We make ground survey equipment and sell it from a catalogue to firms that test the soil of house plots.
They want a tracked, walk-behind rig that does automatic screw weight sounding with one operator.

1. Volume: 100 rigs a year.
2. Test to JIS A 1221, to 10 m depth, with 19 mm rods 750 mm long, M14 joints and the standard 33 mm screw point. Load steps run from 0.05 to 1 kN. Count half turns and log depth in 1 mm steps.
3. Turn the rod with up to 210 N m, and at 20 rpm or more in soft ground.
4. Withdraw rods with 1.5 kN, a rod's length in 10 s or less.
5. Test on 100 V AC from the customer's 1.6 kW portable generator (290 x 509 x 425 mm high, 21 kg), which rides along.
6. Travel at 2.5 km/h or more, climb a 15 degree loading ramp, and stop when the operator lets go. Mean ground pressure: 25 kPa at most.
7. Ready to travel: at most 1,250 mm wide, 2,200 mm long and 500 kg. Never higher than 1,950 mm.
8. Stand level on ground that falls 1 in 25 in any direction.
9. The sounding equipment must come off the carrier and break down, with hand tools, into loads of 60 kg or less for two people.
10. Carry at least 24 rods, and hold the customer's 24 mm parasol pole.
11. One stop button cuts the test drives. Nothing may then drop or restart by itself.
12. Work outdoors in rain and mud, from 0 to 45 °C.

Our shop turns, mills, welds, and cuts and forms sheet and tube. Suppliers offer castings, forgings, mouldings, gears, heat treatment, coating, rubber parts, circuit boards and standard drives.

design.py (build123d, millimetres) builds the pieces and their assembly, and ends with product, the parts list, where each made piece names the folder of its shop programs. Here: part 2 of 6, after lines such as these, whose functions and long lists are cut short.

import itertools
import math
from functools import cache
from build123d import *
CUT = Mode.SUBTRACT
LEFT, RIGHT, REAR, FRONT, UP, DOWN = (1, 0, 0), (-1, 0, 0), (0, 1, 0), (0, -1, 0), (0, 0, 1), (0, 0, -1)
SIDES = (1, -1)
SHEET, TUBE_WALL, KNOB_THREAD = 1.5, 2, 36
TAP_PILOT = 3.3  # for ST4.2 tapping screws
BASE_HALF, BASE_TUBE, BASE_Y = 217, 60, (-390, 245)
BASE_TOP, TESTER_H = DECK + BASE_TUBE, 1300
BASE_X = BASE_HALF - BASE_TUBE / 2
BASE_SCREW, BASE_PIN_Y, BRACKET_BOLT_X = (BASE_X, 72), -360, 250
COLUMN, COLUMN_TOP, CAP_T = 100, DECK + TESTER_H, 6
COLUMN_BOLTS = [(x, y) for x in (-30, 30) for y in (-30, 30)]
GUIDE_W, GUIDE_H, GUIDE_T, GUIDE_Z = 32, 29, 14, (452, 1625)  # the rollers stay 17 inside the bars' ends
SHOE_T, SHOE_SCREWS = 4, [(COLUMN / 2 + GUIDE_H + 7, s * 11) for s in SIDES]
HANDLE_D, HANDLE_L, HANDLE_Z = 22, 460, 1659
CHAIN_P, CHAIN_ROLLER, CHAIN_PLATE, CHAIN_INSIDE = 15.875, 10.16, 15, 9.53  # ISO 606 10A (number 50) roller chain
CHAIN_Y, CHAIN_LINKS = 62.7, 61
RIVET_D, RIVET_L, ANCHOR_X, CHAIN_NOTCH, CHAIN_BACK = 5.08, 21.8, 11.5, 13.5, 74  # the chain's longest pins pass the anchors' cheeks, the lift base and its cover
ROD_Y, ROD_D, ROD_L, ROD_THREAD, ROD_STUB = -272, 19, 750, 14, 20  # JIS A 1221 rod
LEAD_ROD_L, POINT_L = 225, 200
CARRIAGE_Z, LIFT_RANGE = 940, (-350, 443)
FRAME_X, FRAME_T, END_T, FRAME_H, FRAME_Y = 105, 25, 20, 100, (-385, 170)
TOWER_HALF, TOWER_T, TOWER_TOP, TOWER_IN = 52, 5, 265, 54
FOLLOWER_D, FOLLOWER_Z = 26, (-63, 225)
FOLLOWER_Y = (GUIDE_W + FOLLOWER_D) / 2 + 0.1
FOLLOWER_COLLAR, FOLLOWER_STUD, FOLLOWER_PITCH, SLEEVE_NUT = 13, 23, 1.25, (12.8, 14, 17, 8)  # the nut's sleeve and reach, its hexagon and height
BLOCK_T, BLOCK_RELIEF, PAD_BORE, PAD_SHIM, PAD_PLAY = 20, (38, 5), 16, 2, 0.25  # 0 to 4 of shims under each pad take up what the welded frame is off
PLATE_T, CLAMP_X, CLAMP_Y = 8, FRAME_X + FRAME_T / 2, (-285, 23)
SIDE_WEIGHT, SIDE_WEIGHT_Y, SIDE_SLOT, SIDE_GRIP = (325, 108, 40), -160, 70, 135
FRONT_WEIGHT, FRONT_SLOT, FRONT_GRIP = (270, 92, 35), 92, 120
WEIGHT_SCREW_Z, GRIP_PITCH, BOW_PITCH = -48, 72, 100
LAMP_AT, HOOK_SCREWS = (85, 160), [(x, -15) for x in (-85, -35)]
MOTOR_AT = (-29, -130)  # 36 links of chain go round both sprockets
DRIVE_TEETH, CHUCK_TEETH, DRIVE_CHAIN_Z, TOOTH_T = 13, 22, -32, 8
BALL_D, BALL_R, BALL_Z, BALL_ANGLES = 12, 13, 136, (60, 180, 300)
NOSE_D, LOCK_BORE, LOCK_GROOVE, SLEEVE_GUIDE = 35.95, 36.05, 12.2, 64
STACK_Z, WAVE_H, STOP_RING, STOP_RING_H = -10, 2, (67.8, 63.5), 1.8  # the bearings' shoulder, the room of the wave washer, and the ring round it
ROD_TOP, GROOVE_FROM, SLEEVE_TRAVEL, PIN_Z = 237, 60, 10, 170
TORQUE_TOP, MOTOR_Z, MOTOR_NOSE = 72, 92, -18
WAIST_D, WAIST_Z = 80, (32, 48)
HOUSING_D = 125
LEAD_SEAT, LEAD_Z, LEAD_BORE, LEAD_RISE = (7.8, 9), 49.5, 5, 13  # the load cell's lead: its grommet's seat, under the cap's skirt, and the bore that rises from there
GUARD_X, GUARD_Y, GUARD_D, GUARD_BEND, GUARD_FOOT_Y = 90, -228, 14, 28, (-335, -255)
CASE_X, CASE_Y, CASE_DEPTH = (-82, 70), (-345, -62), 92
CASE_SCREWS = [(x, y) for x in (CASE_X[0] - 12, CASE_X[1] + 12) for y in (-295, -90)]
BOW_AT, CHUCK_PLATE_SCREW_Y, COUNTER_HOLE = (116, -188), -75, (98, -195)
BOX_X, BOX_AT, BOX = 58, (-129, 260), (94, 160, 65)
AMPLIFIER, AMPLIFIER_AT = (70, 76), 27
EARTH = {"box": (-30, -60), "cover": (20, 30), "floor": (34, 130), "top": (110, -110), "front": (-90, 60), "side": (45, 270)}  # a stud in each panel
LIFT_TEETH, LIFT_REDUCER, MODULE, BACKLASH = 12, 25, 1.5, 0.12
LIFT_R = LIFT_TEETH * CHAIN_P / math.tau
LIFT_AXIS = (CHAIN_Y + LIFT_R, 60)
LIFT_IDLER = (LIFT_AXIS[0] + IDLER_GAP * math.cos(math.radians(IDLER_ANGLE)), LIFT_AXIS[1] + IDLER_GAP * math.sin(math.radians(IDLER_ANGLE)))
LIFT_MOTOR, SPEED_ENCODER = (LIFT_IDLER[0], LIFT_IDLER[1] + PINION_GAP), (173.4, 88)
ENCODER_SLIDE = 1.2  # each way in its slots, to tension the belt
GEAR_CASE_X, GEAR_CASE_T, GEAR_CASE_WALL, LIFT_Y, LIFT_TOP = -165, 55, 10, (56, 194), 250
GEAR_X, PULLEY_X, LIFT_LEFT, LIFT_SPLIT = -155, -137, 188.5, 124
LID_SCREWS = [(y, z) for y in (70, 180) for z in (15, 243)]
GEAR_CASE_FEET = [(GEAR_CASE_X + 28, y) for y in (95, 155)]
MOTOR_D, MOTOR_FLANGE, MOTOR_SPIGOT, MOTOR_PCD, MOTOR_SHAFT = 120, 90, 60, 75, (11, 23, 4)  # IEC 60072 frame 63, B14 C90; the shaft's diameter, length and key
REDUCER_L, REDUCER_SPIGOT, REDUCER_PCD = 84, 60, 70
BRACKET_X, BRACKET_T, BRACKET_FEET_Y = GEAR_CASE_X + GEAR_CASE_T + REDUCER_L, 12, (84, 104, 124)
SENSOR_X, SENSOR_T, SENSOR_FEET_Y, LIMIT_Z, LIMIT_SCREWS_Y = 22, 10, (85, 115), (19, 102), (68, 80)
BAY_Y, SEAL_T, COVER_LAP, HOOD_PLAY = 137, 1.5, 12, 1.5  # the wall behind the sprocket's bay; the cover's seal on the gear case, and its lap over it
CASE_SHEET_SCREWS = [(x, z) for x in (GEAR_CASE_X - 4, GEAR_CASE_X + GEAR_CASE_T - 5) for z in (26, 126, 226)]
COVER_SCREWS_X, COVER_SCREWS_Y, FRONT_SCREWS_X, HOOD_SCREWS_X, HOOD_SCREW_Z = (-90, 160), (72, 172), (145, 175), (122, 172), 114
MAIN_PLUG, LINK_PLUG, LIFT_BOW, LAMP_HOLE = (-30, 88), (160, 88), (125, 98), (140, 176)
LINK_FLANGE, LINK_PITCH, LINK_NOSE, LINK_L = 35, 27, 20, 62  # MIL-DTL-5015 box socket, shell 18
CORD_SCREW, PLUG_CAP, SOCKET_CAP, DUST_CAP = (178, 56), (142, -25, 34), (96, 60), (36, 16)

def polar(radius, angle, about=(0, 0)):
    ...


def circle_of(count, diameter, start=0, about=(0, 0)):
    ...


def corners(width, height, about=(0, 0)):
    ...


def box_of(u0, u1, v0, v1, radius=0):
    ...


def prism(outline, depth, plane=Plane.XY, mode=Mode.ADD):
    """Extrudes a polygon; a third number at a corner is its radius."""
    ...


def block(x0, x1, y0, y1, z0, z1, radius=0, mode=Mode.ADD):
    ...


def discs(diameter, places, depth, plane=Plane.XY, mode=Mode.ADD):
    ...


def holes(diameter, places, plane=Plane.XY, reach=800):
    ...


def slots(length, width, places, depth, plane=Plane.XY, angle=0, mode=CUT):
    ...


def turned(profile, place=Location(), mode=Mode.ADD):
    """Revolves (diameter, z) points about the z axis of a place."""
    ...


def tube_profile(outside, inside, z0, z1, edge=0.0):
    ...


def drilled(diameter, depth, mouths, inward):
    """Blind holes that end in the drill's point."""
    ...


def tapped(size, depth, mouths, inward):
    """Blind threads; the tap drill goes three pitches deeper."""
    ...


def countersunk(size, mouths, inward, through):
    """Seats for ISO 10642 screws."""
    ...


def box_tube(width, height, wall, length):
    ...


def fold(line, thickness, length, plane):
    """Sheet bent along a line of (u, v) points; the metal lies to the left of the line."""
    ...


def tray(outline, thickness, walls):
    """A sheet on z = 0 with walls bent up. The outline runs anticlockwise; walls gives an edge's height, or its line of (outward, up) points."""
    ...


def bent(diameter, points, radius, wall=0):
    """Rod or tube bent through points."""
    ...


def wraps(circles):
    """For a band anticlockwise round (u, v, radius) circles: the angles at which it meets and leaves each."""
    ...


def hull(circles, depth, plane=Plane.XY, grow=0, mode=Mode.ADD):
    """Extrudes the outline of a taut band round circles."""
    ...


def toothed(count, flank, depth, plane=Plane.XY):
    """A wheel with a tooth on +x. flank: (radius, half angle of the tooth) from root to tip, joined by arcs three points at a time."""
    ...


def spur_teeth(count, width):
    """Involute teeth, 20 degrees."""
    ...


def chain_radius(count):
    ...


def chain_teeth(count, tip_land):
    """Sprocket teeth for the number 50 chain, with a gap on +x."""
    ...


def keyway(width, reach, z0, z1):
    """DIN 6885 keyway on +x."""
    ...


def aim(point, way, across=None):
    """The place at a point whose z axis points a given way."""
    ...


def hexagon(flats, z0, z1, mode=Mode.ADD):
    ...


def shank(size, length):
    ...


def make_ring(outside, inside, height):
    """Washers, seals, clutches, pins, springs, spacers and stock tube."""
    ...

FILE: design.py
# ---------------------------------------------------------------- tester base and column


@cache
def make_base_tube():
    with BuildPart() as p:
        box_tube(BASE_TUBE, BASE_TUBE, 3, BASE_Y[1] - BASE_Y[0])
        holes(9, [(0, BASE_PIN_Y - BASE_Y[0])], Plane.XZ)
        holes(12.5, [(0, -305 - BASE_Y[0])], Plane.XZ)
        holes(20.5, [(0, BASE_SCREW[1] - BASE_Y[0])], Plane.XZ)
    return p.part


@cache
def make_base_boss():  # its sleeve takes the screw's pull through the tube
    with BuildPart() as p:
        turned([(13, -BASE_TUBE), (20.2, -BASE_TUBE), (20.2, 0), (30, 0), (30, 14), (13, 14)])
    return p.part


@cache
def make_base_beam():
    with BuildPart() as p:
        half = BASE_HALF - BASE_TUBE
        fold([(-85, 48), (-85, 0), (80, 0), (80, 48)], 6, 2 * half, Plane.YZ.offset(-half))
        holes(11, COLUMN_BOLTS)
        holes(6, [(s * x, y) for s in SIDES for x, y in SHOE_SCREWS])
    return p.part


@cache
def make_column_shoe():  # one on each side centres the column on the base
    with BuildPart() as p:
        block(COLUMN / 2 + 0.3, SHOE_SCREWS[0][0] + 8, -19, 19, 0, SHOE_T, 3)
        holes(6.6, SHOE_SCREWS)
    return p.part


@cache
def make_rod_fork():
    with BuildPart() as p:
        half = [(20, 22, 12), (20, -8, 4), (42, -32, 4), (68, -8, 8), (68, 50)]
        prism(half + [(-x, *rest) for x, *rest in half[::-1]], 5)
    return p.part


@cache
def make_base_bracket():
    with BuildPart() as p:
        fold([(BASE_HALF - BASE_TUBE + 2, BASE_TUBE), (BASE_HALF + 1, BASE_TUBE), (BASE_HALF + 1, 0), (BRACKET_BOLT_X + 18, 0)], 5, 50, Plane.XZ.offset(-25))
        holes(9, [(BASE_X, 0), (BRACKET_BOLT_X, 0)])
    return p.part


@cache
def make_drop_pin():
    with BuildPart() as p:
        turned([(0, 75), (12, 75), (12, 70), (8, 68), (8, 6), (13, 4), (13, 0), (8, 0), (8, -120), (3, -130), (0, -130)])
        prism([(0, 66), (26, 62, 8), (26, 24, 3), (19, 24, 3), (19, 40), (0, 40)], 4, Plane.XZ.offset(-2))
        holes(11, [(15, 52)], Plane.XZ)
    return p.part


CLAMP_SCREW, BASE_KNOB = (10, 44, 24), (12, 95, 34)  # thread, length, head
KNOB_TOP, KNOB_SOCKET, SOCKET_DEPTH, KNOB_FLATS = 23, 8, 7, 30


@cache
def make_knob_screw(size, length, head):
    with BuildPart() as p:
        turned([(0, KNOB_TOP), (head - 2, KNOB_TOP), (head, KNOB_TOP - 1), (head, 15), (head - 2, 14), (size + 6, 14), (size + 6, 0), (size, 0), (size, 1.5 - length), (size - 3, -length), (0, -length)])
    return p.part


COLUMN_L, HAND_HOLES, HAND_HOLE = COLUMN_TOP - CAP_T - BASE_TOP, (1373, 870), (80, 52, 14)


@cache
def make_column():
    with BuildPart() as p:
        box_tube(COLUMN, COLUMN, 3, COLUMN_L)
        for z in HAND_HOLES:
            prism([(*corner, HAND_HOLE[2]) for corner in corners(*HAND_HOLE[:2], (0, z - BASE_TOP))], 10, Plane.XZ.offset(COLUMN / 2 - 8), CUT)
        for diameter, row in ((22, (0,)), (8, (-30, 30))):
            discs(diameter, [(x, HAND_HOLES[1] - BASE_TOP - 90) for x in row], 10, Plane.XZ.offset(COLUMN / 2 - 8), CUT)
        holes(HANDLE_D + 0.2, [(0, HANDLE_Z - BASE_TOP)], Plane.YZ)
    return p.part


DOG_Z = [CARRIAGE_Z + z + end + margin for z, end, margin in zip(LIMIT_Z, LIFT_RANGE, (12, -12))]  # each is seen for the last 20 before the stop


@cache
def make_column_foot():  # its weld is dressed flush
    with BuildPart() as p:
        block(-46.9, 46.9, -46.9, 46.9, 0, 20, 5)
        holes(10, COLUMN_BOLTS)
    return p.part


@cache
def make_column_cap():
    with BuildPart() as p:
        block(-COLUMN / 2, COLUMN / 2, -COLUMN / 2, COLUMN / 2, 0, CAP_T, 6)
        holes(6, [(0, 0)])
    return p.part


@cache
def make_column_handle():
    with BuildPart() as p:
        turned(tube_profile(HANDLE_D, 0, -HANDLE_L / 2, HANDLE_L / 2, 2))
    return p.part


PARKED_Z = CARRIAGE_Z + LIFT_RANGE[0]
STOP_TOP, STOP_T = PARKED_Z - FRAME_H, 10


@cache
def make_stop_plate():  # the towers land on its arms, so the frame stays when the lift unit is taken off
    with BuildPart() as p:
        half = [(COLUMN / 2 + 0.2, COLUMN / 2, 2), (COLUMN / 2 + 0.2, 36), (75, 36, 4), (75, 60, 4), (57, 78, 4)]
        prism(half + [(-x, *rest) for x, *rest in half[::-1]], STOP_T)
        holes(9, [(0, CHAIN_Y)])
    return p.part


CHAIN_BOLT = (14, 106)  # from the pin to its shoulder, and to its tip


@cache
def make_chain_bolt():  # its two nuts let it 6 up and draw it 22 down
    with BuildPart() as p:
        prism([(-6.5, -CHAIN_BOLT[0]), (6.5, -CHAIN_BOLT[0]), (6.5, 6.5, 6), (-6.5, 6.5, 6)], 13.4, Plane.YZ.offset(-6.7))
        turned([(0, -CHAIN_BOLT[0]), (8, -CHAIN_BOLT[0]), *shank(8, CHAIN_BOLT[1])])
        holes(5.1, [(0, 0)], Plane.YZ)
    return p.part


@cache
def make_chain_anchor():  # a cheek on each side of the chain's upper end
    with BuildPart() as p:
        prism([(COLUMN / 2 - CHAIN_Y, -18), (10, -18, 2), (10, 18, 2), (COLUMN / 2 - CHAIN_Y, 18)], 8)
        holes(5.2, [(0, 0)])
    return p.part


TOP_PIN, LOW_PIN, PIN_THREAD, CHAIN_HALF = 40, 20, 8, CHAIN_INSIDE / 2 + 4


@cache
def make_chain_pin(shoulder):
    with BuildPart() as p:
        turned([(0, 4), (9, 4), (9, 0), (4.97, 0), (4.97, -shoulder), (4, -shoulder), *shank(4, shoulder + PIN_THREAD)])
        hexagon(2.5, 1.5, 4, CUT)
    return p.part


@cache
def make_lift_chain():  # it ends in outer plates: between the anchors above, and astride its bolt below
    with BuildPart() as p:
        pins = [(0, k * CHAIN_P) for k in range(CHAIN_LINKS + 1)]
        for s in SIDES:
            slots(CHAIN_P + CHAIN_PLATE, CHAIN_PLATE, [(0, (k + 0.5) * CHAIN_P) for k in range(1, CHAIN_LINKS, 2)], 2, Plane.XY.offset(s * (CHAIN_INSIDE / 2 + 1) - 1), 90, Mode.ADD)
            slots(CHAIN_P + CHAIN_PLATE - 2, CHAIN_PLATE - 2, [(0, (k + 0.5) * CHAIN_P) for k in range(0, CHAIN_LINKS, 2)], 2, Plane.XY.offset(s * (CHAIN_INSIDE / 2 + 3) - 1), 90, Mode.ADD)
        discs(CHAIN_ROLLER, pins[1:-1], CHAIN_INSIDE, Plane.XY.offset(-CHAIN_INSIDE / 2))
        discs(RIVET_D, pins[1:-1], RIVET_L, Plane.XY.offset(-RIVET_L / 2))
        holes(5.1, [pins[0], pins[-1]])
    return p.part


# ---------------------------------------------------------------- carriage


@cache
def make_side_beam():
    with BuildPart() as p:
        block(*FRAME_Y, -FRAME_H, 0, 0, FRAME_T)
        for y0, y1 in ((-310, -248), (-212, -108)):  # windows behind the weight
            block(y0, y1, -78, -30, 0, FRAME_T, 10, CUT)
        holes(26, [(s * FOLLOWER_Y, FOLLOWER_Z[0]) for s in SIDES])
        holes(10, [(SIDE_WEIGHT_Y + s * SIDE_SLOT, WEIGHT_SCREW_Z) for s in SIDES])
        tapped(10, 20, [(y, 0, FRAME_T / 2) for y in CLAMP_Y], FRONT)
        tapped(8, 16, [(CHUCK_PLATE_SCREW_Y, 0, FRAME_T / 2)], FRONT)
    return p.part


@cache
def make_front_beam():
    with BuildPart() as p:
        block(-FRAME_X, FRAME_X, -FRAME_H, 0, 0, END_T)
        block(-70, 70, -80, -22, 0, END_T, 10, CUT)  # window behind the weight
        holes(10, [(s * FRONT_SLOT, WEIGHT_SCREW_Z) for s in SIDES])
    return p.part


@cache
def make_rear_beam():
    with BuildPart() as p:
        block(-FRAME_X, FRAME_X, -FRAME_H, 0, 0, END_T)
        block(-45, 45, -80, -32, 0, END_T, 10, CUT)
        holes(8, HOOK_SCREWS)
        tapped(6, 14, [(LAMP_AT[0], -FRAME_H, END_T / 2)], REAR)
    return p.part


@cache
def make_tower():
    with BuildPart() as p:
        depth = FRAME_X - TOWER_IN
        fold([(-TOWER_HALF, depth), (-TOWER_HALF, 0), (TOWER_HALF, 0), (TOWER_HALF, depth)], TOWER_T, FRAME_H + TOWER_TOP - TOWER_T, Plane.XZ.offset(TOWER_T - TOWER_TOP))
        holes(FOLLOWER_COLLAR + 0.5, [(s * FOLLOWER_Y, z) for s in SIDES for z in FOLLOWER_Z])
    return p.part


@cache
def make_tower_cap():
    with BuildPart() as p:
        notch = COLUMN / 2 + GUIDE_H + 5
        prism([(TOWER_IN, -TOWER_HALF), (FRAME_X, -TOWER_HALF, 10), (FRAME_X, TOWER_HALF, 10), (TOWER_IN, TOWER_HALF), (TOWER_IN, 19), (notch, 19, 2), (notch, -19, 2), (TOWER_IN, -19)], TOWER_T)
    return p.part


ROLLER_BLOCK, PAD_SEAT = (84, 44, 3), BLOCK_T - BLOCK_RELIEF[1]


@cache
def make_roller_block():  # its relief keeps it 6 clear of the guide bar
    width, height, radius = ROLLER_BLOCK
    with BuildPart() as p:
        block(-width / 2, width / 2, -height / 2, height / 2, 0, BLOCK_T, radius)
        block(-BLOCK_RELIEF[0] / 2, BLOCK_RELIEF[0] / 2, -height, height, PAD_SEAT, BLOCK_T, mode=CUT)
        holes(FOLLOWER_COLLAR, [(s * FOLLOWER_Y, 0) for s in SIDES])
        holes(PAD_BORE, [(0, 0)])
    return p.part


@cache
def make_guide_pad():
    head = FRAME_X - TOWER_T - PAD_SEAT - PAD_SHIM - PAD_PLAY - COLUMN / 2 - GUIDE_H
    with BuildPart() as p:
        turned([(0, -14), (15, -14), (16.08, -13), (16.08, 0), (22, 0), (22, head - 0.5), (21, head), (0, head)])
    return p.part


@cache
def make_cam_follower():
    with BuildPart() as p:
        turned([(0, -13.2), (FOLLOWER_D - 1, -13.2), (FOLLOWER_D, -12.7), (FOLLOWER_D, -1.7), (FOLLOWER_D - 1, -1.2), (16, -1.2), (16, 0), (FOLLOWER_COLLAR - 0.02, 0), (FOLLOWER_COLLAR - 0.02, 10), (10, 10), (10, FOLLOWER_STUD), (0, FOLLOWER_STUD)])
        hexagon(4, FOLLOWER_STUD - 4, FOLLOWER_STUD, CUT)
    return p.part


@cache
def make_nut_blank():
    sleeve, reach, flats, high = SLEEVE_NUT
    with BuildPart() as p:
        turned([(0, -reach), (sleeve - 1, -reach), (sleeve, 0.5 - reach), (sleeve, 0), (flats + 2, 0), (flats + 2, high - 1), (flats, high), (0, high)])
    return p.part


@cache
def make_roller_nut():  # its sleeve reaches through the tower to the follower's short stud
    with BuildPart() as p:
        add(make_nut_blank())
        hexagon(SLEEVE_NUT[2], -SLEEVE_NUT[1], SLEEVE_NUT[3], Mode.INTERSECT)
        holes(10, [(0, 0)])
    return p.part


WEIGHT_SLOT, SLOT_FLOOR, SLOT_DROP, GRIP_SEAT = (42, 20), 20, 10, 8


def trim_pocket(size, slot):  # trims the carriage to 1 kN and the guides' drag
    """Length, height, corner radius and depth."""
    return 2 * slot - 30, size[1] - 16, 10, size[2] - 5


@cache
def make_weight(size, slot, grip, screw_height):
    (length, height, thickness), (*pocket, radius, depth) = size, trim_pocket(size, slot)
    with BuildPart() as p:
        block(-length / 2, length / 2, -height / 2, height / 2, 0, thickness)
        slots(*WEIGHT_SLOT, [(s * slot, screw_height - SLOT_DROP) for s in SIDES], thickness, Plane.XY.offset(SLOT_FLOOR), 90)
        prism([(*corner, radius) for corner in corners(*pocket)], depth, mode=CUT)
        holes(11, [(s * slot, screw_height) for s in SIDES])
        holes(5.5, corners(2 * grip, GRIP_PITCH))
        discs(10, corners(2 * grip, GRIP_PITCH), GRIP_SEAT, mode=CUT)
    return p.part


@cache
def make_clamp_block():
    with BuildPart() as p:
        block(-27, 27, -8, 8, 0, 20, 2)
        holes(10.5, [(0, 0)])
    return p.part


@cache
def make_work_lamp():
    with BuildPart() as p:
        prism(box_of(-35, 67, -92, -50, 8), 32, Plane.XZ.offset(-38))
        prism(box_of(-29, 61, -87, -55, 5), 2, Plane.XZ.offset(-8), CUT)
        block(-10, 10, 12, 15, -52, 0)
        block(-10, 10, -10, 15, -3, 0)
        holes(6.6, [(0, 0)], reach=5)
    return p.part


# ---------------------------------------------------------------- chuck unit

HOUSING_BOLTS, CAP_BOLTS, TUBE_BOLTS, MOTOR_BOLTS = circle_of(4, 104, 45), circle_of(4, 88), circle_of(4, 100, 45), corners(112, 112)
BOW_SCREWS = [(s * BOW_AT[0], BOW_AT[1] + k * BOW_PITCH / 2) for s in SIDES for k in SIDES]


def moved(points, by):
    return [(x + by[0], y + by[1]) for x, y in points]


@cache
def make_chuck_plate():
    with BuildPart() as p:
        half = FRAME_X + FRAME_T
        prism([(-half, FRAME_Y[0], 18), (half, FRAME_Y[0], 18), (half, -TOWER_HALF - 4, 4), (-half, -TOWER_HALF - 4, 4)], PLATE_T)
        holes(84.3, [(0, ROD_Y)])
        holes(77, [MOTOR_AT])
        holes(9, moved(HOUSING_BOLTS, (0, ROD_Y)) + [(s * CLAMP_X, CHUCK_PLATE_SCREW_Y) for s in SIDES])
        slots(12, 9, moved(TUBE_BOLTS, (MOTOR_AT[0], MOTOR_AT[1] + 1.5)), PLATE_T, angle=90)  # the motor slides back to take up the chain's wear
        holes(8, [COUNTER_HOLE])
        holes(10.5, [(s * CLAMP_X, CLAMP_Y[0]) for s in SIDES])
        holes(6, [(s * GUARD_X, y) for s in SIDES for y in GUARD_FOOT_Y])
        holes(5, CASE_SCREWS)
        countersunk(6, [(x, y, 0) for x, y in BOW_SCREWS], UP, PLATE_T)
    return p.part


@cache
def make_chuck_housing():  # only the roller bearing has a seat: the thrust bearings stand 0.3 clear, so that no side load makes them stick
    with BuildPart() as p:
        turned([(61, -18), (82, -18), (84, -17), (84, PLATE_T), (HOUSING_D, PLATE_T), (HOUSING_D, 59), (HOUSING_D - 2, 60), (69.6, 60), (68.6, 59.5), (68.6, STACK_Z + 16), (68, STACK_Z + 15), (68, STACK_Z), (60, STACK_Z), (60, -17.5)])
        tapped(8, 16, [(x, y, PLATE_T) for x, y in HOUSING_BOLTS], UP)
        tapped(6, 14, [(x, y, 60) for x, y in CAP_BOLTS], DOWN)
        drilled(*LEAD_SEAT, [(*polar(HOUSING_D / 2, LEAD_ANGLE), LEAD_Z)], (*polar(-1, LEAD_ANGLE), 0))  # squeezes the grommet tight round the load cell's lead
        discs(LEAD_BORE, [(0, 0)], 28, Plane(LEAD_WAY), CUT)
    return p.part


@cache
def make_housing_cap():
    with BuildPart() as p:
        turned([(125.1, 56), (136, 56), (136, 85), (106, 95), (63, 95), (62, 94.5), (62, 75), (68, 75), (68, 60.5), (69, 60), (125.1, 60)])
        countersunk(6, [(x, y, 95) for x, y in CAP_BOLTS], DOWN, 35)
    return p.part


SHAFT_KEYS = [((14, 9, 40), 22.5 - 5.5, -41), ((5, 5, 22), 18 - 3, 127)]  # size, floor, height
BALL_POCKET, PIN_POCKET, SHAFT_THREAD = (BALL_D + 0.2, 8.6), (6.1, 5), (40, 72, 100, 1.5)

@cache
def make_chuck_shaft():  # its nose stands inside the sleeve
    with BuildPart() as p:
        end = -CASE_DEPTH - 4
        turned([(19.5, end + 1), (21.5, end), (43, end), (44.98, end + 1), (44.98, STACK_Z), (40, STACK_Z), (40, 98), (NOSE_D, 100), (NOSE_D, 181), (NOSE_D - 2, 182), (21.5, 182), (19.5, 181)])
        for (width, _, length), floor, z in SHAFT_KEYS:
            slots(length, width, [(0, z)], 10, Plane.YZ.offset(floor), 90)
        for angle in BALL_ANGLES:
            drilled(*BALL_POCKET, [(*polar(18, angle), BALL_Z)], (*polar(-1, angle), 0))  # the drill's point leaves a lip, 0.2 clear of the locked ball, that keeps it in
        for s in SIDES:
            drilled(*PIN_POCKET, [(0, s * 18, PIN_Z)], (0, -s, 0))
    return p.part


CELL, CELL_R, CELL_GAP, CELL_DEPTH, CELL_PAD = (67.8, 52, 42, 60), 30, 12, 7, 19
CELL_SIDES = ((CELL[2], 0), (CELL[3], 60))  # height and angle of the first pad
GAUGE_ANGLES = [pad + s * angle for pad in range(0, 360, 120) for angle in (15, 45) for s in SIDES]  # at both roots of each beam: stretched at 15, squeezed at 45
GAUGE_T, LEAD_ANGLE = 0.4, 30
LEAD_GROMMET = aim((*polar(HOUSING_D / 2 - PLATE_T, LEAD_ANGLE), LEAD_Z), (*polar(1, LEAD_ANGLE), 0), UP)
LEAD_WAY = LEAD_GROMMET * Pos(0, 0, PLATE_T / 2) * Rot(0, 180 - LEAD_RISE, 0)  # from the grommet's middle to the gauges


@cache
def make_load_cell():  # a gauged ring that bends between three pads below and three above
    with BuildLine() as arc:
        CenterArc((0, 0), CELL_R, CELL_PAD, 120 - 2 * CELL_PAD)
    with BuildPart() as p:
        turned(tube_profile(*CELL))
        for z, turn in CELL_SIDES:
            with BuildSketch(Plane.XY.offset(z)) as gaps:
                with PolarLocations(0, 3, turn):
                    SlotArc(arc.edge(), CELL_GAP)
            extrude(gaps.sketch, CELL_DEPTH, both=True, mode=CUT)
    return p.part


@cache
def make_cell_gauge():  # bonded, wired three to each arm of a full bridge, and coated
    with BuildPart() as p:
        block(-1.75, 1.75, -3, 3, 0, GAUGE_T)
    return p.part


@cache
def make_bearing_nut():  # M40 x 1.5
    with BuildPart() as p:
        turned([(40, 75), (48, 75), (50, 77), (50, 97.5), (SLEEVE_GUIDE, 97.5), (SLEEVE_GUIDE, 115), (SLEEVE_GUIDE - 2, 116), (50, 116), (50, 100), (40, 100)])
        drilled(4, 5, [(*at, 116) for at in circle_of(2, 56)], DOWN)
    return p.part


@cache
def make_sleeve_blank():
    guide = SLEEVE_GUIDE + 0.1
    with BuildPart() as p:
        outside = [(83, 106), (85, 107), (85, 126), (136, 126), (138, 127), (138, 130), (136, 131), (72, 131), (72, 163), (70, 165)]
        turned([(guide + 1, 106), *outside, (guide + 1, 165), (guide, 164.5), (guide, 152), (48, 152), (48, 144), (LOCK_BORE, 140), (LOCK_BORE, 126), (guide, 126), (guide, 106.5)])
        keyway(5, 20.3, 120, 145)
    return p.part


@cache
def make_release_sleeve():  # it runs on the nut's collar and on the retainer, over a length of 59; each ball bears in a groove of its own radius
    with BuildPart() as p:
        add(make_sleeve_blank())
        holes(LOCK_GROOVE, [polar(BALL_R - 0.05, angle) for angle in BALL_ANGLES])
    return p.part


@cache
def make_retainer():
    with BuildPart() as p:
        groove = [(SLEEVE_GUIDE, PIN_Z - 1.6), (59.5, PIN_Z - 1.6), (59.5, PIN_Z + 1.6), (SLEEVE_GUIDE, PIN_Z + 1.6)]
        turned([(LOCK_BORE, 152), (SLEEVE_GUIDE - 1, 152), (SLEEVE_GUIDE, 152.5), *groove, (SLEEVE_GUIDE, 178), (56, 182), (LOCK_BORE, 182)])
        holes(6.1, [(0, PIN_Z)], Plane.XZ)
    return p.part


@cache
def make_ball():
    with BuildPart() as p:
        Sphere(BALL_D / 2)
    return p.part


@cache
def make_o_ring():
    with BuildPart() as p:
        Torus(30.5, 1.5)
    return p.part


GROOVE_L = ROD_TOP - BALL_Z - GROOVE_FROM


def groove_spans(length):
    return [(-GROOVE_FROM - GROOVE_L, -GROOVE_FROM), (GROOVE_FROM - length, GROOVE_FROM + GROOVE_L - length)] if length == ROD_L else []


@cache
def make_sounding_rod(length):
    """z = 0 is the shoulder under the M14 stub; three grooves near each end take the chuck's balls."""
    with BuildPart() as p:
        turned([(0, ROD_STUB), (ROD_THREAD - 3, ROD_STUB), (ROD_THREAD, ROD_STUB - 1.5), (ROD_THREAD, 3), (ROD_THREAD - 3, 3), (ROD_THREAD - 3, 0), (ROD_D, 0), (ROD_D, -length), (0, -length)])
        tapped(ROD_THREAD, ROD_STUB + 4, [(0, 0, -length)], UP)
        for angle in BALL_ANGLES:
            for z0, z1 in groove_spans(length):
                with BuildSketch(Plane.XZ.rotated((0, 0, angle))) as half:
                    with Locations((BALL_R, (z0 + z1) / 2)):
                        SlotCenterToCenter(z1 - z0, BALL_D, rotation=90)
                        Rectangle(BALL_D, 2 * GROOVE_L, align=(Align.MAX, Align.CENTER), mode=CUT)
                revolve(half.sketch, Axis((*polar(BALL_R, angle), 0), UP), mode=CUT)
    return p.part


@cache
def make_rod_cap():
    with BuildPart() as p:
        turned([(0, 0), (34, 0), (36, 1), (36, 40), (30, 43), (0, 43)])
        tapped(ROD_THREAD, ROD_STUB + 4, [(0, 0, 0)], UP)
    return p.part


@cache
def make_screw_point():  # JIS A 1221: 200 long, 33 across, one twist to the right
    with BuildPart() as p:
        for z, across in [(-25 - (POINT_L - 25) * k / 16, 33 * min(0.62 + 0.13 * k, 1, 1.3 * (1 - k / 16) + 0.06)) for k in range(17)]:
            with BuildSketch(Plane.XY.offset(z)):
                RegularPolygon(across / 2, 4, rotation=z * 360 / (POINT_L - 25))
        loft()
        turned([(0, ROD_STUB), (ROD_THREAD, ROD_STUB), (ROD_THREAD, 0), (ROD_D, 0), (22, -25), (0, -25)])
    return p.part


@cache
def make_ground_plate():
    with BuildPart() as p:
        block(-55, 55, -55, 55, 0, 10, 8)
        holes(36, [(0, 0)])
        holes(12, corners(76, 76))
    return p.part


@cache
def make_torque_tube():  # strain gauges on its waist read the motor's reaction
    with BuildPart() as p:
        turned([(78, PLATE_T), (116, PLATE_T), (116, WAIST_Z[0]), (WAIST_D, WAIST_Z[0]), (WAIST_D, WAIST_Z[1]), (116, WAIST_Z[1]), (116, TORQUE_TOP), (78, TORQUE_TOP)])
        tapped(8, 14, [(x, y, PLATE_T) for x, y in TUBE_BOLTS], UP)
        tapped(8, 14, [(x, y, TORQUE_TOP) for x, y in circle_of(4, 100)], DOWN)
    return p.part


WAIST_MID = sum(WAIST_Z) / 2


@cache
def make_shear_gauge():  # four round the waist, wired so that the chain's bending cancels
    with BuildPart() as p:
        turned(tube_profile(WAIST_D + 2 * GAUGE_T, WAIST_D, WAIST_MID - 5, WAIST_MID + 5))
        block(0, WAIST_D, -5, 5, *WAIST_Z, mode=Mode.INTERSECT)
    return p.part


@cache
def make_gauge_seal():  # fills the waist over the gauges and round their lead
    with BuildPart() as p:
        turned(tube_profile(115, WAIST_D, *WAIST_Z))
        add([Rot(0, 0, angle) * make_shear_gauge() for angle in range(0, 360, 90)], mode=CUT)
        discs(3.6, [(0, WAIST_MID)], WAIST_D, Plane.YZ, CUT)
    return p.part


@cache
def make_motor_plate():
    with BuildPart() as p:
        block(-68, 68, -68, 68, 0, MOTOR_Z - TORQUE_TOP, 6)
        holes(70.3, [(0, 0)])
        holes(8, MOTOR_BOLTS)
        countersunk(8, [(x, y, MOTOR_Z - TORQUE_TOP) for x, y in circle_of(4, 100)], DOWN, MOTOR_Z - TORQUE_TOP)
    return p.part


def finned(diameter, z0, z1, count=36):
    turned(tube_profile(diameter - 12, 0, z0, z1))
    with BuildSketch(Plane.XY.offset(z0)) as fins:
        with PolarLocations(diameter / 2 - 4, count, 5):
            Rectangle(8, 3.5)
    extrude(fins.sketch, z1 - z0)


@cache
def make_gearmotor():
    with BuildPart() as p:
        block(-68, 68, -68, 68, MOTOR_Z, MOTOR_Z + 16, 10)
        turned(tube_profile(70, 0, MOTOR_NOSE, MOTOR_Z))
        prism([(*corner, 12) for corner in circle_of(8, 120, 22.5)], 62, Plane.XY.offset(MOTOR_Z + 16))
        block(-58, 58, -58, 58, 170, 192, 36)
        finned(120, 192, 296)
        block(-62, 62, -62, 62, 296, 346, 42)
        fillet(p.edges().group_by(Axis.Z)[-1], 14)
        turned(tube_profile(80, 50, 344, 346), mode=CUT)  # fan inlet
        for angle in range(45, 360, 90):
            turned([(0, -2), (8, -2), (8, 1.5), (5, 3), (0, 3)], aim((*polar(70, angle), 306), (*polar(1, angle), 0), UP))  # the cowl's screws
        block(-61, -50, -20, 20, 196, 290)  # rating plate's pad
        block(-20, 20, -61, -50, 196, 290)
        boss = BOX_X - MOTOR_AT[0]
        block(45, boss, -34, 26, 200, 256, 3)  # terminal boss
        discs(5, [(-4 + s * 20, 228) for s in SIDES], 12, Plane.YZ.offset(boss - 12), CUT)
        holes(9, MOTOR_BOLTS, Plane.XY.offset(MOTOR_Z), 17)
        discs(32.1, [(0, 0)], 90, Plane.XY.offset(MOTOR_NOSE), CUT)
    return p.part


@cache
def make_keyed_shaft(diameter, z0, z1, key, key0, key1):
    """The shaft of a bought unit, with its key on +x."""
    with BuildPart() as p:
        turned(tube_profile(diameter, 0, z0, z1, 0.5))
        block(0, diameter / 2 + 0.35 * key, -key / 2, key / 2, key0, key1)
    return p.part


CLUTCH_Z, CLUTCH_W, DRIVE_END, COUNTER_Z = -77, 15, -76.5, -53
CLUTCH_TOP, DRIVE_TOP, BUSH_L = CLUTCH_Z + 2 * CLUTCH_W, -23, 20
CLUTCH_SEAT, BUSH_SEAT = 51.975, 36  # the seat of the CSK25P clutches is 52 N6
CHUCK_HUB, CHUCK_BORE, TEETH_Z = (-62, -20), 45.01, DRIVE_CHAIN_Z - TOOTH_T / 2


@cache
def make_gearmotor_shaft():  # 32 x 58, stepped to 25 for the clutches
    with BuildPart() as p:
        add(make_keyed_shaft(25.01, DRIVE_END, CLUTCH_TOP + 1, 8, CLUTCH_Z + 1.5, CLUTCH_TOP - 1))
        turned(tube_profile(32, 0, CLUTCH_TOP, MOTOR_NOSE + 89.8))
        discs(10, [(0, 0)], 22, Plane.XY.offset(DRIVE_END), CUT)
    return p.part


@cache
def make_cam_clutch():
    with BuildPart() as p:
        turned(tube_profile(52, 25, 0, CLUTCH_W, 0.5))
        keyway(8, 15.6, 0, CLUTCH_W)
    return p.part


def drive_hub_profile():
    low, neck = CLUTCH_Z - 1, TEETH_Z - 8
    return [(BUSH_SEAT, DRIVE_TOP), (46, DRIVE_TOP), (46, neck), (68, neck), (68, low), (53, low), (CLUTCH_SEAT, low + 0.5), (CLUTCH_SEAT, CLUTCH_TOP), (44, CLUTCH_TOP), (44, CLUTCH_TOP + 0.5), (BUSH_SEAT, CLUTCH_TOP + 0.5)]


def chuck_hub_profile():
    low, high = CHUCK_HUB
    return [(CHUCK_BORE, low), (68, low), (70, low + 1), (70, TEETH_Z), (62, TEETH_Z), (62, high - 1), (60, high), (CHUCK_BORE, high)]


@cache
def make_chain_teeth(count):
    with BuildPart() as p:
        chain_teeth(count, 2.5)
    return p.part


@cache
def make_drive_sprocket():  # in one piece with its hub: the clutches take the torque, a bush under the teeth takes the chain's pull
    with BuildPart() as p:
        add(Pos(0, 0, TEETH_Z) * make_chain_teeth(DRIVE_TEETH))
        turned(drive_hub_profile())
        holes(BUSH_SEAT, [(0, 0)])
    return p.part


@cache
def make_chuck_sprocket():  # in one piece with its hub
    with BuildPart() as p:
        add(Pos(0, 0, TEETH_Z) * make_chain_teeth(CHUCK_TEETH))
        turned(chuck_hub_profile())
        holes(CHUCK_BORE, [(0, 0)])
        keyway(14, 26.3, *CHUCK_HUB)
        discs(8, [(0, COUNTER_Z)], 20, Plane.YZ.offset(-38), CUT)
        drilled(9, 3, [(35, 0, COUNTER_Z)], RIGHT)  # with the set screw's hole, a mark for each half turn
    return p.part


CHAIN_PATH = [(0, ROD_Y, chain_radius(CHUCK_TEETH)), (*MOTOR_AT, chain_radius(DRIVE_TEETH))]


@cache
def make_drive_chain():
    pins, angles = [], wraps(CHAIN_PATH)
    seated = [[polar(c[2], 360 * k / n, c) for k in range(math.ceil(a * n / 360), math.floor(b * n / 360) + 1)] for c, (a, b), n in zip(CHAIN_PATH, angles, (CHUCK_TEETH, DRIVE_TEETH))]
    for here, there in (seated, seated[::-1]):
        links = round(math.dist(here[-1], there[0]) / CHAIN_P)
        pins += here + [tuple(a + (b - a) * k / links for a, b in zip(here[-1], there[0])) for k in range(1, links)]
    with BuildPart() as p:
        for z in (CHAIN_INSIDE / 2, -CHAIN_INSIDE / 2 - 4):
            hull(CHAIN_PATH, 4, Plane.XY.offset(z), CHAIN_PLATE / 2)
            hull(CHAIN_PATH, 4, Plane.XY.offset(z), -CHAIN_PLATE / 2, CUT)
        discs(CHAIN_ROLLER, pins, CHAIN_INSIDE, Plane.XY.offset(-CHAIN_INSIDE / 2))
    return p.part


@cache
def make_chain_case():
    with BuildPart() as p:
        flanged = [(0, CASE_DEPTH - SHEET), (21, CASE_DEPTH - SHEET)]
        tray(box_of(*CASE_X, *CASE_Y), SHEET, {0: CASE_DEPTH, 1: flanged, 2: CASE_DEPTH, 3: flanged})
        holes(47, [(0, ROD_Y)])
        holes(5.5, CASE_SCREWS)
        holes(8.2, [(ROD_Y, CASE_DEPTH + COUNTER_Z)], Plane.YZ.offset(CASE_X[1]), 5)
    return p.part


@cache
def make_turn_counter():
    with BuildPart() as p:
        turned([(0, 10), (6, 10), (6, 4), (13, 4), (13, 0), (8, 0), (8, -34), (0, -34)])
    return p.part


GUARD_FOOT_T, GUARD_BAR_Z, GUARD_SIDE_Z, GUARD_FRONT = 4, 194, 92, -365
GUARD_Z = PLATE_T + GUARD_FOOT_T
GUARD_LINE = [(s * GUARD_X, y, z) for s in SIDES for y, z in [(GUARD_Y, GUARD_Z), (GUARD_Y, 205), (GUARD_Y + 30, 262)][::s]]
GUARD_SIDE_LINE = [(0, GUARD_FRONT, GUARD_Z), (0, GUARD_FRONT, GUARD_SIDE_Z), (0, GUARD_Y - GUARD_D / 2, GUARD_SIDE_Z)]


@cache
def make_guard(tall):
    with BuildPart() as p:
        bent(GUARD_D, GUARD_LINE if tall else GUARD_SIDE_LINE, GUARD_BEND, TUBE_WALL)
    return p.part


@cache
def make_guard_foot():
    with BuildPart() as p:
        block(-11, 11, GUARD_FRONT - 12, GUARD_Y + 12, 0, GUARD_FOOT_T, 4)
        holes(6.6, [(0, y) for y in GUARD_FOOT_Y])
    return p.part


def board_holes(size, about=(0, 0)):
    return corners(size[0] - 8, size[1] - 8, about)


BOX_SCREWS = [(MOTOR_AT[1] - 4 + s * 20 - BOX_AT[0], 228 - BOX_AT[1]) for s in SIDES]
BOX_GROMMETS, BOX_GLAND = [(-30, 36), (-10, 36)], (24, 34)
BOX_LIP, BOX_LID_SCREWS, BOX_GASKET = 13, corners(BOX[0] - 18, BOX[1] - 16), 1


@cache
def make_amplifier_box():
    width, height, depth = BOX
    with BuildPart() as p:
        lipped = [(0, depth), (-BOX_LIP, depth)]
        tray(corners(width - 2 * SHEET, height), SHEET, {0: lipped, 2: lipped})
        holes(5.5, BOX_SCREWS)
        holes(20, [(0, BOX_SCREWS[0][1])], reach=5)
        holes(4.2, board_holes(AMPLIFIER, (0, AMPLIFIER_AT)))
        holes(4, [EARTH["box"]])
        holes(12, BOX_GROMMETS, Plane.XZ.offset(height / 2), 5)
        holes(20.2, [BOX_GLAND], Plane.XZ.offset(height / 2), 5)
        holes(TAP_PILOT, BOX_LID_SCREWS, Plane.XY.offset(depth), 5)
    return p.part


@cache
def make_amplifier_side():  # welded on all round
    with BuildPart() as p:
        prism(box_of(0, BOX[2], -BOX[1] / 2, BOX[1] / 2, 2 * SHEET), SHEET)
    return p.part


@cache
def make_amplifier_lid():
    with BuildPart() as p:
        block(-BOX[0] / 2, BOX[0] / 2, -BOX[1] / 2, BOX[1] / 2, 0, SHEET, 2)
        holes(4.5, BOX_LID_SCREWS)
    return p.part


@cache
def make_amplifier_gasket():
    with BuildPart() as p:
        block(-BOX[0] / 2, BOX[0] / 2, -BOX[1] / 2, BOX[1] / 2, 0, BOX_GASKET, 2)
        block(6 - BOX[0] / 2, BOX[0] / 2 - 6, BOX_LIP - BOX[1] / 2, BOX[1] / 2 - BOX_LIP, 0, BOX_GASKET, 2, CUT)
        holes(4.5, BOX_LID_SCREWS)
    return p.part


@cache
def make_board(size):
    with BuildPart() as p:
        block(-size[0] / 2, size[0] / 2, -size[1] / 2, size[1] / 2, 0, 1.6)
        holes(3.2, board_holes(size))
    return p.part


# ---------------------------------------------------------------- lift unit

LIFT_MOTOR_BOLTS, REDUCER_BOLTS, ENCODER_BOLTS = circle_of(4, MOTOR_PCD, 45, LIFT_MOTOR), circle_of(4, REDUCER_PCD, 45, LIFT_AXIS), circle_of(2, 28, 90, SPEED_ENCODER)
ENCODER_SLOTS = ((20, [SPEED_ENCODER]), (3.4, ENCODER_BOLTS))  # for its spigot and its screws
DEPTH_BOLTS = [polar(36, a, LIFT_AXIS) for a in (-30, 30)]
LID_SEAT, LID_RELIEF, PIN_SEAT, LIFT_HUB_SCREW = 20.99, 17, 10.05, 9
LIFT_HUB, LIFT_HUB_D, LIFT_BORE, OUTPUT_END, STUB_L = (-21.5, 31.5), 38, 20.03, 14, 57
BRACKET_Y, BRACKET_TOP, BRACKET_BORE, BRACKET_RECESS, BRACKET_SINK = (58, BAY_Y - 1), 100, 42, 4.5, (11, 6.5)
BRACKET_FEET, SENSOR_FEET = [(BRACKET_X + BRACKET_T / 2, y) for y in BRACKET_FEET_Y], [(SENSOR_X + SENSOR_T / 2, y) for y in SENSOR_FEET_Y]
SENSOR_FACE = SENSOR_X + SENSOR_T
CASE_BACK = GEAR_CASE_X + GEAR_CASE_T
GEAR_POCKET = box_of(LIFT_Y[0] + 4, LIFT_Y[1] - 4.5, 22, LIFT_TOP - 14, 10)
LID_BOW = [(LIFT_BOW[0] + s * BOW_PITCH / 2, LIFT_BOW[1]) for s in SIDES]


@cache
def make_lift_base():
    with BuildPart() as p:
        (y0, y1), inner, outer = LIFT_Y, FRAME_X + 1, FRAME_X + FRAME_T - 1
        ear = [(inner, y0), (inner, -4, 3), (outer, -4, 3), (outer, y0)]
        prism([(GEAR_CASE_X, y0), *[(-x, *rest) for x, *rest in ear[::-1]], (-CHAIN_NOTCH, y0), (-CHAIN_NOTCH, CHAIN_BACK, 4), (CHAIN_NOTCH, CHAIN_BACK, 4), (CHAIN_NOTCH, y0), *ear, (LIFT_LEFT, y0 + SHEET, 3), (LIFT_LEFT, y1, 3), (GEAR_CASE_X, y1)], PLATE_T)
        block(outer, LIFT_LEFT, y0 - 1, y0 + SHEET, 0, PLATE_T, mode=CUT)
        holes(10.5, [(s * CLAMP_X, CLAMP_Y[1]) for s in SIDES])
        holes(12, [LAMP_HOLE])
        countersunk(6, [(x, y, 0) for x, y in GEAR_CASE_FEET], UP, PLATE_T)
        countersunk(5, [(x, y, 0) for x, y in SENSOR_FEET], UP, PLATE_T)
        holes(7, BRACKET_FEET)  # their play lets the bracket stay where the reducer puts it
        tapped(4, 9, [(x, y0 + SHEET, PLATE_T / 2) for x in FRONT_SCREWS_X], REAR)
        tapped(4, 9, [(x, y1, PLATE_T / 2) for x in COVER_SCREWS_X], FRONT)
        tapped(4, 9, [(LIFT_LEFT, y, PLATE_T / 2) for y in COVER_SCREWS_Y], RIGHT)
    return p.part


@cache
def make_lift_hook():
    with BuildPart() as p:
        block(-100, -20, -30, 0, 0, 15)
        holes(9, HOOK_SCREWS)
    return p.part


@cache
def make_gear_case():
    with BuildPart() as p:
        block(*LIFT_Y, PLATE_T, LIFT_TOP, 0, GEAR_CASE_T)
        prism(GEAR_POCKET, GEAR_CASE_T - GEAR_CASE_WALL, mode=CUT)
        holes(MOTOR_SPIGOT, [LIFT_MOTOR])  # IEC 60072 B14 C90
        holes(40, [LIFT_AXIS])
        for width, places in ENCODER_SLOTS:
            slots(width + 2 * ENCODER_SLIDE, width, places, GEAR_CASE_T)
        holes(10, [LIFT_IDLER])
        for diameter, places in ((6.6, REDUCER_BOLTS), (5.5, LIFT_MOTOR_BOLTS)):
            holes(diameter, places)
        tapped(5, 12, [(y, z, 0) for y, z in LID_SCREWS], UP)
        discs(6, [(y, x - GEAR_CASE_X) for x, y in GEAR_CASE_FEET], 16, Plane.XZ.offset(-PLATE_T - 16), CUT)
        tapped(4, 8, [(LIFT_Y[0], z, x - GEAR_CASE_X) for x, z in CASE_SHEET_SCREWS if x > GEAR_CASE_X], LEFT)
        discs(16, [(LIFT_IDLER[1], GEAR_X + 8 - GEAR_CASE_X)], 6, Plane.YZ.offset(LIFT_Y[0]), CUT)  # the gears are greased through it
    return p.part


@cache
def make_case_sheet():  # covers the joint of gear case and lid, and the greasing hole
    with BuildPart() as p:
        block(GEAR_CASE_X - PLATE_T, CASE_BACK, PLATE_T + 0.5, LIFT_TOP, 0, SHEET, 1.5)
        holes(4.5, CASE_SHEET_SCREWS)
    return p.part


@cache
def make_gear_lid():
    with BuildPart() as p:
        block(*LIFT_Y, PLATE_T, LIFT_TOP, 0, PLATE_T)
        discs(LID_SEAT, [LIFT_AXIS], 5, Plane.XY.offset(PLATE_T - 5), CUT)  # seat of a 6801 bearing
        discs(LID_RELIEF, [LIFT_AXIS], 1, Plane.XY.offset(PLATE_T - 6), CUT)
        discs(PIN_SEAT, [LIFT_IDLER], 5, Plane.XY.offset(PLATE_T - 5), CUT)
        holes(5.5, LID_SCREWS)
        holes(6.6, LID_BOW)
        tapped(4, 8, [(LIFT_Y[0], z, PLATE_T / 2) for x, z in CASE_SHEET_SCREWS if x < GEAR_CASE_X], LEFT)
    return p.part


@cache
def make_gear(count, width, bore, key=0):
    with BuildPart() as p:
        spur_teeth(count, width)
        holes(bore, [(0, 0)])
        if key:
            keyway(key, bore / 2 + 2.3, 0, width)
    return p.part


@cache
def make_idler_pin():
    with BuildPart() as p:
        turned([(0, -4.5), (9, -4.5), (10, -4), (10, 26), (14, 26), (14, 45), (10.03, 45), (10.03, 53), (9, 54), (0, 54)])
    return p.part


INPUT_KEY = ((4, 4, 16), 6 - 2.5, 68)  # size, floor, height


@cache
def make_transmission_shaft():
    (width, _, length), floor, z = INPUT_KEY
    with BuildPart() as p:
        turned([(0, -5), (11, -5), (12.01, -4.5), (12.01, 5), (12.02, 7), (12.02, 28), (16, 28), (16, 55), (11.98, 55), (11.98, 79), (11, 80), (0, 80)])
        slots(length, width, [(0, z)], 10, Plane.YZ.offset(floor), 90)
    return p.part


@cache
def make_reducer_input():
    with BuildPart() as p:
        turned(tube_profile(24, 12, 0, 47.8))
        keyway(4, 7.8, 0, 28)
    return p.part


@cache
def make_pulley(radius, bore, set_screw=0):
    with BuildPart() as p:
        rim = 2 * radius + 4
        turned([(bore, -2), (bore + 6, -2), (bore + 6, 0), (rim, 0), (rim, 1), (2 * radius, 1), (2 * radius, 8), (rim, 8), (rim, 9), (bore, 9)])
        if set_screw:
            discs(set_screw, [(0, 4.5)], rim, Plane.YZ.offset(-rim), CUT)
    return p.part


@cache
def make_lift_motor():
    shield, spigot = MOTOR_D - 2, MOTOR_SPIGOT - 0.04
    with BuildPart() as p:
        turned([(0, -2.5), (spigot, -2.5), (spigot, 0), (MOTOR_FLANGE, 0), (MOTOR_FLANGE, 10), (shield, 14), (shield, 26), (0, 26)])
        finned(MOTOR_D, 26, 190)
        turned([(0, 190), (shield, 190), (shield, 268), (shield - 14, 282), (0, 282)])  # brake and fan under their cowl
        prism(box_of(-41, 41, 41, 129, 10), 48, Plane.YZ.offset(48))  # terminal box, and its lid
        prism(box_of(-44, 44, 38, 132, 13), 9, Plane.YZ.offset(96))
        fillet(p.faces().sort_by(Axis.X)[-1].edges(), 5)
        discs(5, circle_of(4, MOTOR_PCD, 45), 12, mode=CUT)
        discs(30, [(0, 0)], 3.5, Plane.XY.offset(-2.5), CUT)
        discs(15.1, [(0, 0)], 60, mode=CUT)
    return p.part


@cache
def make_lift_rotor():  # the end screw draws the pinion against its shoulder
    diameter, length, key = MOTOR_SHAFT
    with BuildPart() as p:
        add(make_keyed_shaft(diameter - 0.02, -length, 1, key, 3 - length, -3))
        turned(tube_profile(15, 0, 0, 59.8))
        discs(4, [(0, 0)], 10, Plane.XY.offset(-length), CUT)
    return p.part


REDUCER_THREADS = (0, REDUCER_L - 16)


@cache
def make_reducer():
    with BuildPart() as p:
        spigot = REDUCER_SPIGOT - 0.03
        turned([(0, -4), (39.96, -4), (39.96, 0), (80, 0), (80, REDUCER_L), (spigot, REDUCER_L), (spigot, REDUCER_L + 3.5), (spigot - 1, REDUCER_L + 4), (0, REDUCER_L + 4)])
        for z in REDUCER_THREADS:
            discs(6, circle_of(4, REDUCER_PCD, 45), 16, Plane.XY.offset(z), CUT)
        discs(24.1, [(0, 0)], 52, Plane.XY.offset(-4), CUT)
        discs(20.1, [(0, 0)], 40, Plane.XY.offset(48), CUT)
    return p.part


@cache
def make_reducer_output():  # 20 x 36
    end = OUTPUT_END - CASE_BACK
    with BuildPart() as p:
        add(make_keyed_shaft(20.01, 48.2, end, 6, end - 32, end - 4))
        discs(6, [(0, 0)], 16, Plane.XY.offset(end - 16), CUT)
    return p.part


LIFT_TIP = math.hypot(LIFT_R, 20)


def rack_flank():
    """A roller's seat, and above the pitch circle the involute that drives a straight chain evenly."""
    seat, half = CHAIN_ROLLER / 2 + 0.15, 180 / LIFT_TEETH
    root = [(math.hypot(x, y), half - math.degrees(math.atan2(y, x))) for x, y in (polar(seat, angle, (LIFT_R, 0)) for angle in (168, 130))]
    return root + [(math.hypot(LIFT_R, run), half - math.degrees((seat + run) / LIFT_R - math.atan(run / LIFT_R))) for run in (0, 4, 8, 14, 20)]


def lift_hub_profile():
    start, end = LIFT_HUB
    return [(LIFT_BORE, start), (LIFT_HUB_D, start), (LIFT_HUB_D, end - 0.5), (LIFT_HUB_D - 1, end), (LIFT_BORE, end)]


@cache
def make_lift_sprocket():  # in one piece with its hub
    with BuildPart() as p:
        toothed(LIFT_TEETH, rack_flank(), TOOTH_T, Plane.XY.offset(-TOOTH_T / 2).rotated((0, 0, 180 / LIFT_TEETH)))
        turned(lift_hub_profile())
        holes(LIFT_BORE, [(0, 0)])
        keyway(6, 12.8, *LIFT_HUB)
        discs(6, [(0, LIFT_HUB_SCREW)], 20, Plane.YZ.offset(-20), CUT)
    return p.part


def make_encoder_stub():  # screwed to the reducer's shaft and centred in the hub, it carries the depth encoder
    return make_ring(20, 6.6, STUB_L)


@cache
def make_bearing_bracket():  # centred on the reducer's spigot, it takes the chain's pull from the housing of the output bearings to the base
    with BuildPart() as p:
        block(*BRACKET_Y, PLATE_T, BRACKET_TOP, 0, BRACKET_T, 3)
        holes(BRACKET_BORE, [LIFT_AXIS])
        discs(REDUCER_SPIGOT, [LIFT_AXIS], BRACKET_RECESS, mode=CUT)
        holes(6.6, REDUCER_BOLTS)
        discs(BRACKET_SINK[0], REDUCER_BOLTS, BRACKET_SINK[1], Plane.XY.offset(BRACKET_T - BRACKET_SINK[1]), CUT)
        tapped(6, 14, [(y, PLATE_T, BRACKET_T / 2) for y in BRACKET_FEET_Y], REAR)
    return p.part


@cache
def make_sensor_plate():  # carries depth encoder and limit switches, and closes the sprocket's bay
    with BuildPart() as p:
        block(BRACKET_Y[0], BAY_Y - 0.5, PLATE_T, LIFT_SPLIT - SHEET - 0.5, 0, SENSOR_T, 1)
        holes(LIFT_HUB_D + 2, [LIFT_AXIS])
        holes(3, DEPTH_BOLTS + [(y, z) for y in LIMIT_SCREWS_Y for z in LIMIT_Z])
        tapped(5, 10, [(y, PLATE_T, SENSOR_T / 2) for y in SENSOR_FEET_Y], REAR)
    return p.part


@cache
def make_depth_encoder():
    with BuildPart() as p:
        turned(tube_profile(58, 28.1, 0, 30, 1))
        hull([(0, 0, 20), *[(*polar(36, a), 5) for a in (-30, 30)]], 2)
        holes(28.1, [(0, 0)])
        holes(3.4, [polar(36, a) for a in (-30, 30)])
    return p.part


ROTOR_SCREW = 35


@cache
def make_depth_rotor():
    with BuildPart() as p:
        turned([(20.03, 0), (28, 0), (28, 31), (32, 31), (32, 39), (20.03, 39)])
        discs(4, [(0, ROTOR_SCREW)], 20, Plane.YZ, CUT)
    return p.part


@cache
def make_speed_encoder():
    with BuildPart() as p:
        turned([(0, -4), (19.96, -4), (19.96, 0), (38, 0), (38, 34), (0, 34)])
        discs(3, circle_of(2, 28, 90), 8, mode=CUT)
        discs(6.1, [(0, 0)], 24, Plane.XY.offset(-4), CUT)
    return p.part


@cache
def make_limit_switch():
    with BuildPart() as p:
        block(57, 87, -8, 8, 0, 10, 1)
        holes(3.4, [(y, 0) for y in LIMIT_SCREWS_Y])
    return p.part


COVER_X, COVER_Y = LIFT_LEFT + SHEET, LIFT_Y[1] + SHEET
LINK_SCREWS = corners(LINK_PITCH, LINK_PITCH, LINK_PLUG)
MAIN_PLUG_SCREWS, STRIP_AT = [(MAIN_PLUG[0] + s * 40, MAIN_PLUG[1]) for s in SIDES], (95, 55)
COVER_LOW, COVER_END, ROOF_Z = -4, CASE_BACK + SEAL_T, LIFT_SPLIT - SHEET
HOOD_X, HOOD_Y = COVER_X + HOOD_PLAY + SHEET, COVER_Y + HOOD_PLAY + SHEET


@cache
def make_lift_cover():
    """Lies on its rear wall: x is to the left, y upward, z forward."""
    with BuildPart() as p:
        depth = COVER_Y - LIFT_Y[0]
        tray(box_of(CASE_BACK - COVER_LAP, COVER_X, COVER_LOW, LIFT_SPLIT), SHEET, {1: depth})
        holes(4.5, [(x, PLATE_T / 2) for x in COVER_SCREWS_X] + MAIN_PLUG_SCREWS, reach=5)
        block(MAIN_PLUG[0] - 26, MAIN_PLUG[0] + 26, MAIN_PLUG[1] - 14, MAIN_PLUG[1] + 14, -1, 5, 3, CUT)
        holes(12, [(40, 100)], reach=5)
        holes(4, [EARTH["cover"]], reach=5)
        holes(4.5, [(STRIP_AT[0] + s * 35, STRIP_AT[1]) for s in SIDES], reach=5)
        holes(4.5, [(PLATE_T / 2, COVER_Y - y) for y in COVER_SCREWS_Y], Plane.YZ.offset(COVER_X), 5)
        holes(6.6, [(z, COVER_Y - y) for y, z in LID_BOW], Plane.YZ.offset(COVER_X), 5)
        holes(TAP_PILOT, [(HOOD_SCREWS_X[1], HOOD_SCREW_Z)])
    return p.part

@cache
def make_cover_front():
    """The roof, and the front wall from the sensor plate on; in the carriage's coordinates. With the wall behind the sprocket's bay, it shuts the terminals in."""
    (front, rear), inside = LIFT_Y, Plane.XZ.offset(-LIFT_Y[0] - 3.5)
    with BuildPart() as p:
        fold([(front, COVER_LOW), (front, LIFT_SPLIT), (rear, LIFT_SPLIT)][::-1], SHEET, LIFT_LEFT - COVER_END, Plane.YZ.offset(COVER_END))
        fillet(p.edges().filter_by(Axis.Z).group_by(Axis.Y)[-1].sort_by(Axis.X)[-1], SHEET)
        ear = FRAME_X + FRAME_T + 2
        prism([(COVER_END, COVER_LOW), (ear, COVER_LOW), (ear, PLATE_T + 0.3), (SENSOR_X, PLATE_T + 0.3), (SENSOR_X, LIFT_SPLIT), (COVER_END, LIFT_SPLIT)], 4, inside, CUT)
        for z0, z1 in ((PLATE_T, LIMIT_Z[0] + 8.5), (LIMIT_Z[1] - 8.5, LIMIT_Z[1] + 8.5)):  # the limit switches look out here
            prism(box_of(SENSOR_X, SENSOR_FACE + 10.5, z0, z1), 4, inside, CUT)
        block(-CHAIN_NOTCH, CHAIN_NOTCH, front - 5, CHAIN_BACK, ROOF_Z, LIFT_SPLIT, 4, CUT)
        holes(24.2, [LINK_PLUG], inside, 5)
        holes(3.4, LINK_SCREWS, inside, 5)
        holes(4.5, [(x, PLATE_T / 2) for x in FRONT_SCREWS_X], inside, 5)
        holes(TAP_PILOT, [*[(x, HOOD_SCREW_Z) for x in HOOD_SCREWS_X], CORD_SCREW], inside, 5)
    return p.part


@cache
def make_cover_wall():
    with BuildPart() as p:
        block(COVER_END, SENSOR_FACE, PLATE_T + 0.3, ROOF_Z, 0, SHEET)
    return p.part


@cache
def make_cover_seal():  # on the gear case, where roof and wall end
    with BuildPart() as p:
        y, z = BAY_Y + SHEET / 2, ROOF_Z + SHEET / 2
        prism([(y - 4, PLATE_T), (y + 4, PLATE_T), (y + 4, z - 4), (LIFT_Y[1], z - 4), (LIFT_Y[1], z + 4), (y - 4, z + 4)], SEAL_T)
    return p.part


@cache
def make_link_socket():
    with BuildPart() as p:
        block(-LINK_FLANGE / 2, LINK_FLANGE / 2, -LINK_FLANGE / 2, LINK_FLANGE / 2, 0, 3, 3)
        turned([(0, -10), (24, -10), (24, 0), (28, 0), (28, LINK_NOSE), (0, LINK_NOSE)])
        holes(3.2, corners(LINK_PITCH, LINK_PITCH))
    return p.part


@cache
def make_link_plug():  # coupling ring, shell and conduit nut
    with BuildPart() as p:
        turned([(28, 8), (34, 8), (34, 26), (30, 27), (30, 38), (33, 39), (33, 52), (26, LINK_L), (0, LINK_L), (0, LINK_NOSE), (28, LINK_NOSE)])
    return p.part


@cache
def make_dust_cap():  # it hangs on a cord while the link is plugged in
    with BuildPart() as p:
        diameter, height = DUST_CAP
        turned([(0, height), (diameter, height), (diameter, height - 4), (diameter - 3, height - 4), (diameter - 3, 0), (diameter - 7, 0), (diameter - 7, height - 2), (0, height - 2)])
    return p.part


@cache
def make_fan_hood():
    """Lies on its louvred wall: x is forward, y upward, z to the right. It is screwed to the cover's front, and has play at its side and back."""
    with BuildPart() as p:
        front, rear, low = SHEET - LIFT_Y[0], -HOOD_Y, HOOD_SCREW_Z - 7
        tray([(rear, low), (front, low), (front, LIFT_TOP + 4), (rear + 17, LIFT_TOP + 4), (rear, LIFT_TOP - 36)], SHEET, dict.fromkeys((1, 2, 3, 4), 85))
        slots(46, 5, [(-y, 150 + 11 * k) for y in (99, 155) for k in range(5)], SHEET)
        holes(4.5, [(HOOD_SCREW_Z, HOOD_X - HOOD_SCREWS_X[1])], Plane.YZ)
        holes(4.5, [(HOOD_SCREW_Z, HOOD_X - HOOD_SCREWS_X[0])], Plane.YZ.offset(front), 5)
    return p.part


@cache
def make_main_plug():
    """A rectangular metal socket with its hood, lever and gland."""
    with BuildPart() as p:
        block(-47, 47, -22, 22, 0, 5, 4)
        block(-32, 32, -21, 21, 5, 28, 4)
        block(-30, 30, -20, 20, 28, 112, 8)
        prism([(21, 10), (30, 12), (42, 45, 6), (42, 100, 5), (30, 100, 5), (28, 40), (19, 34)], 24, Plane.YZ.offset(-12))
        turned([(0, 112), (36, 112), (36, 124), (42, 124), (42, 144), (30, 152), (0, 152)])
        block(-25, 25, -13, 13, -14, 0, 3)
        holes(4.5, [(s * 40, 0) for s in SIDES])
    return p.part
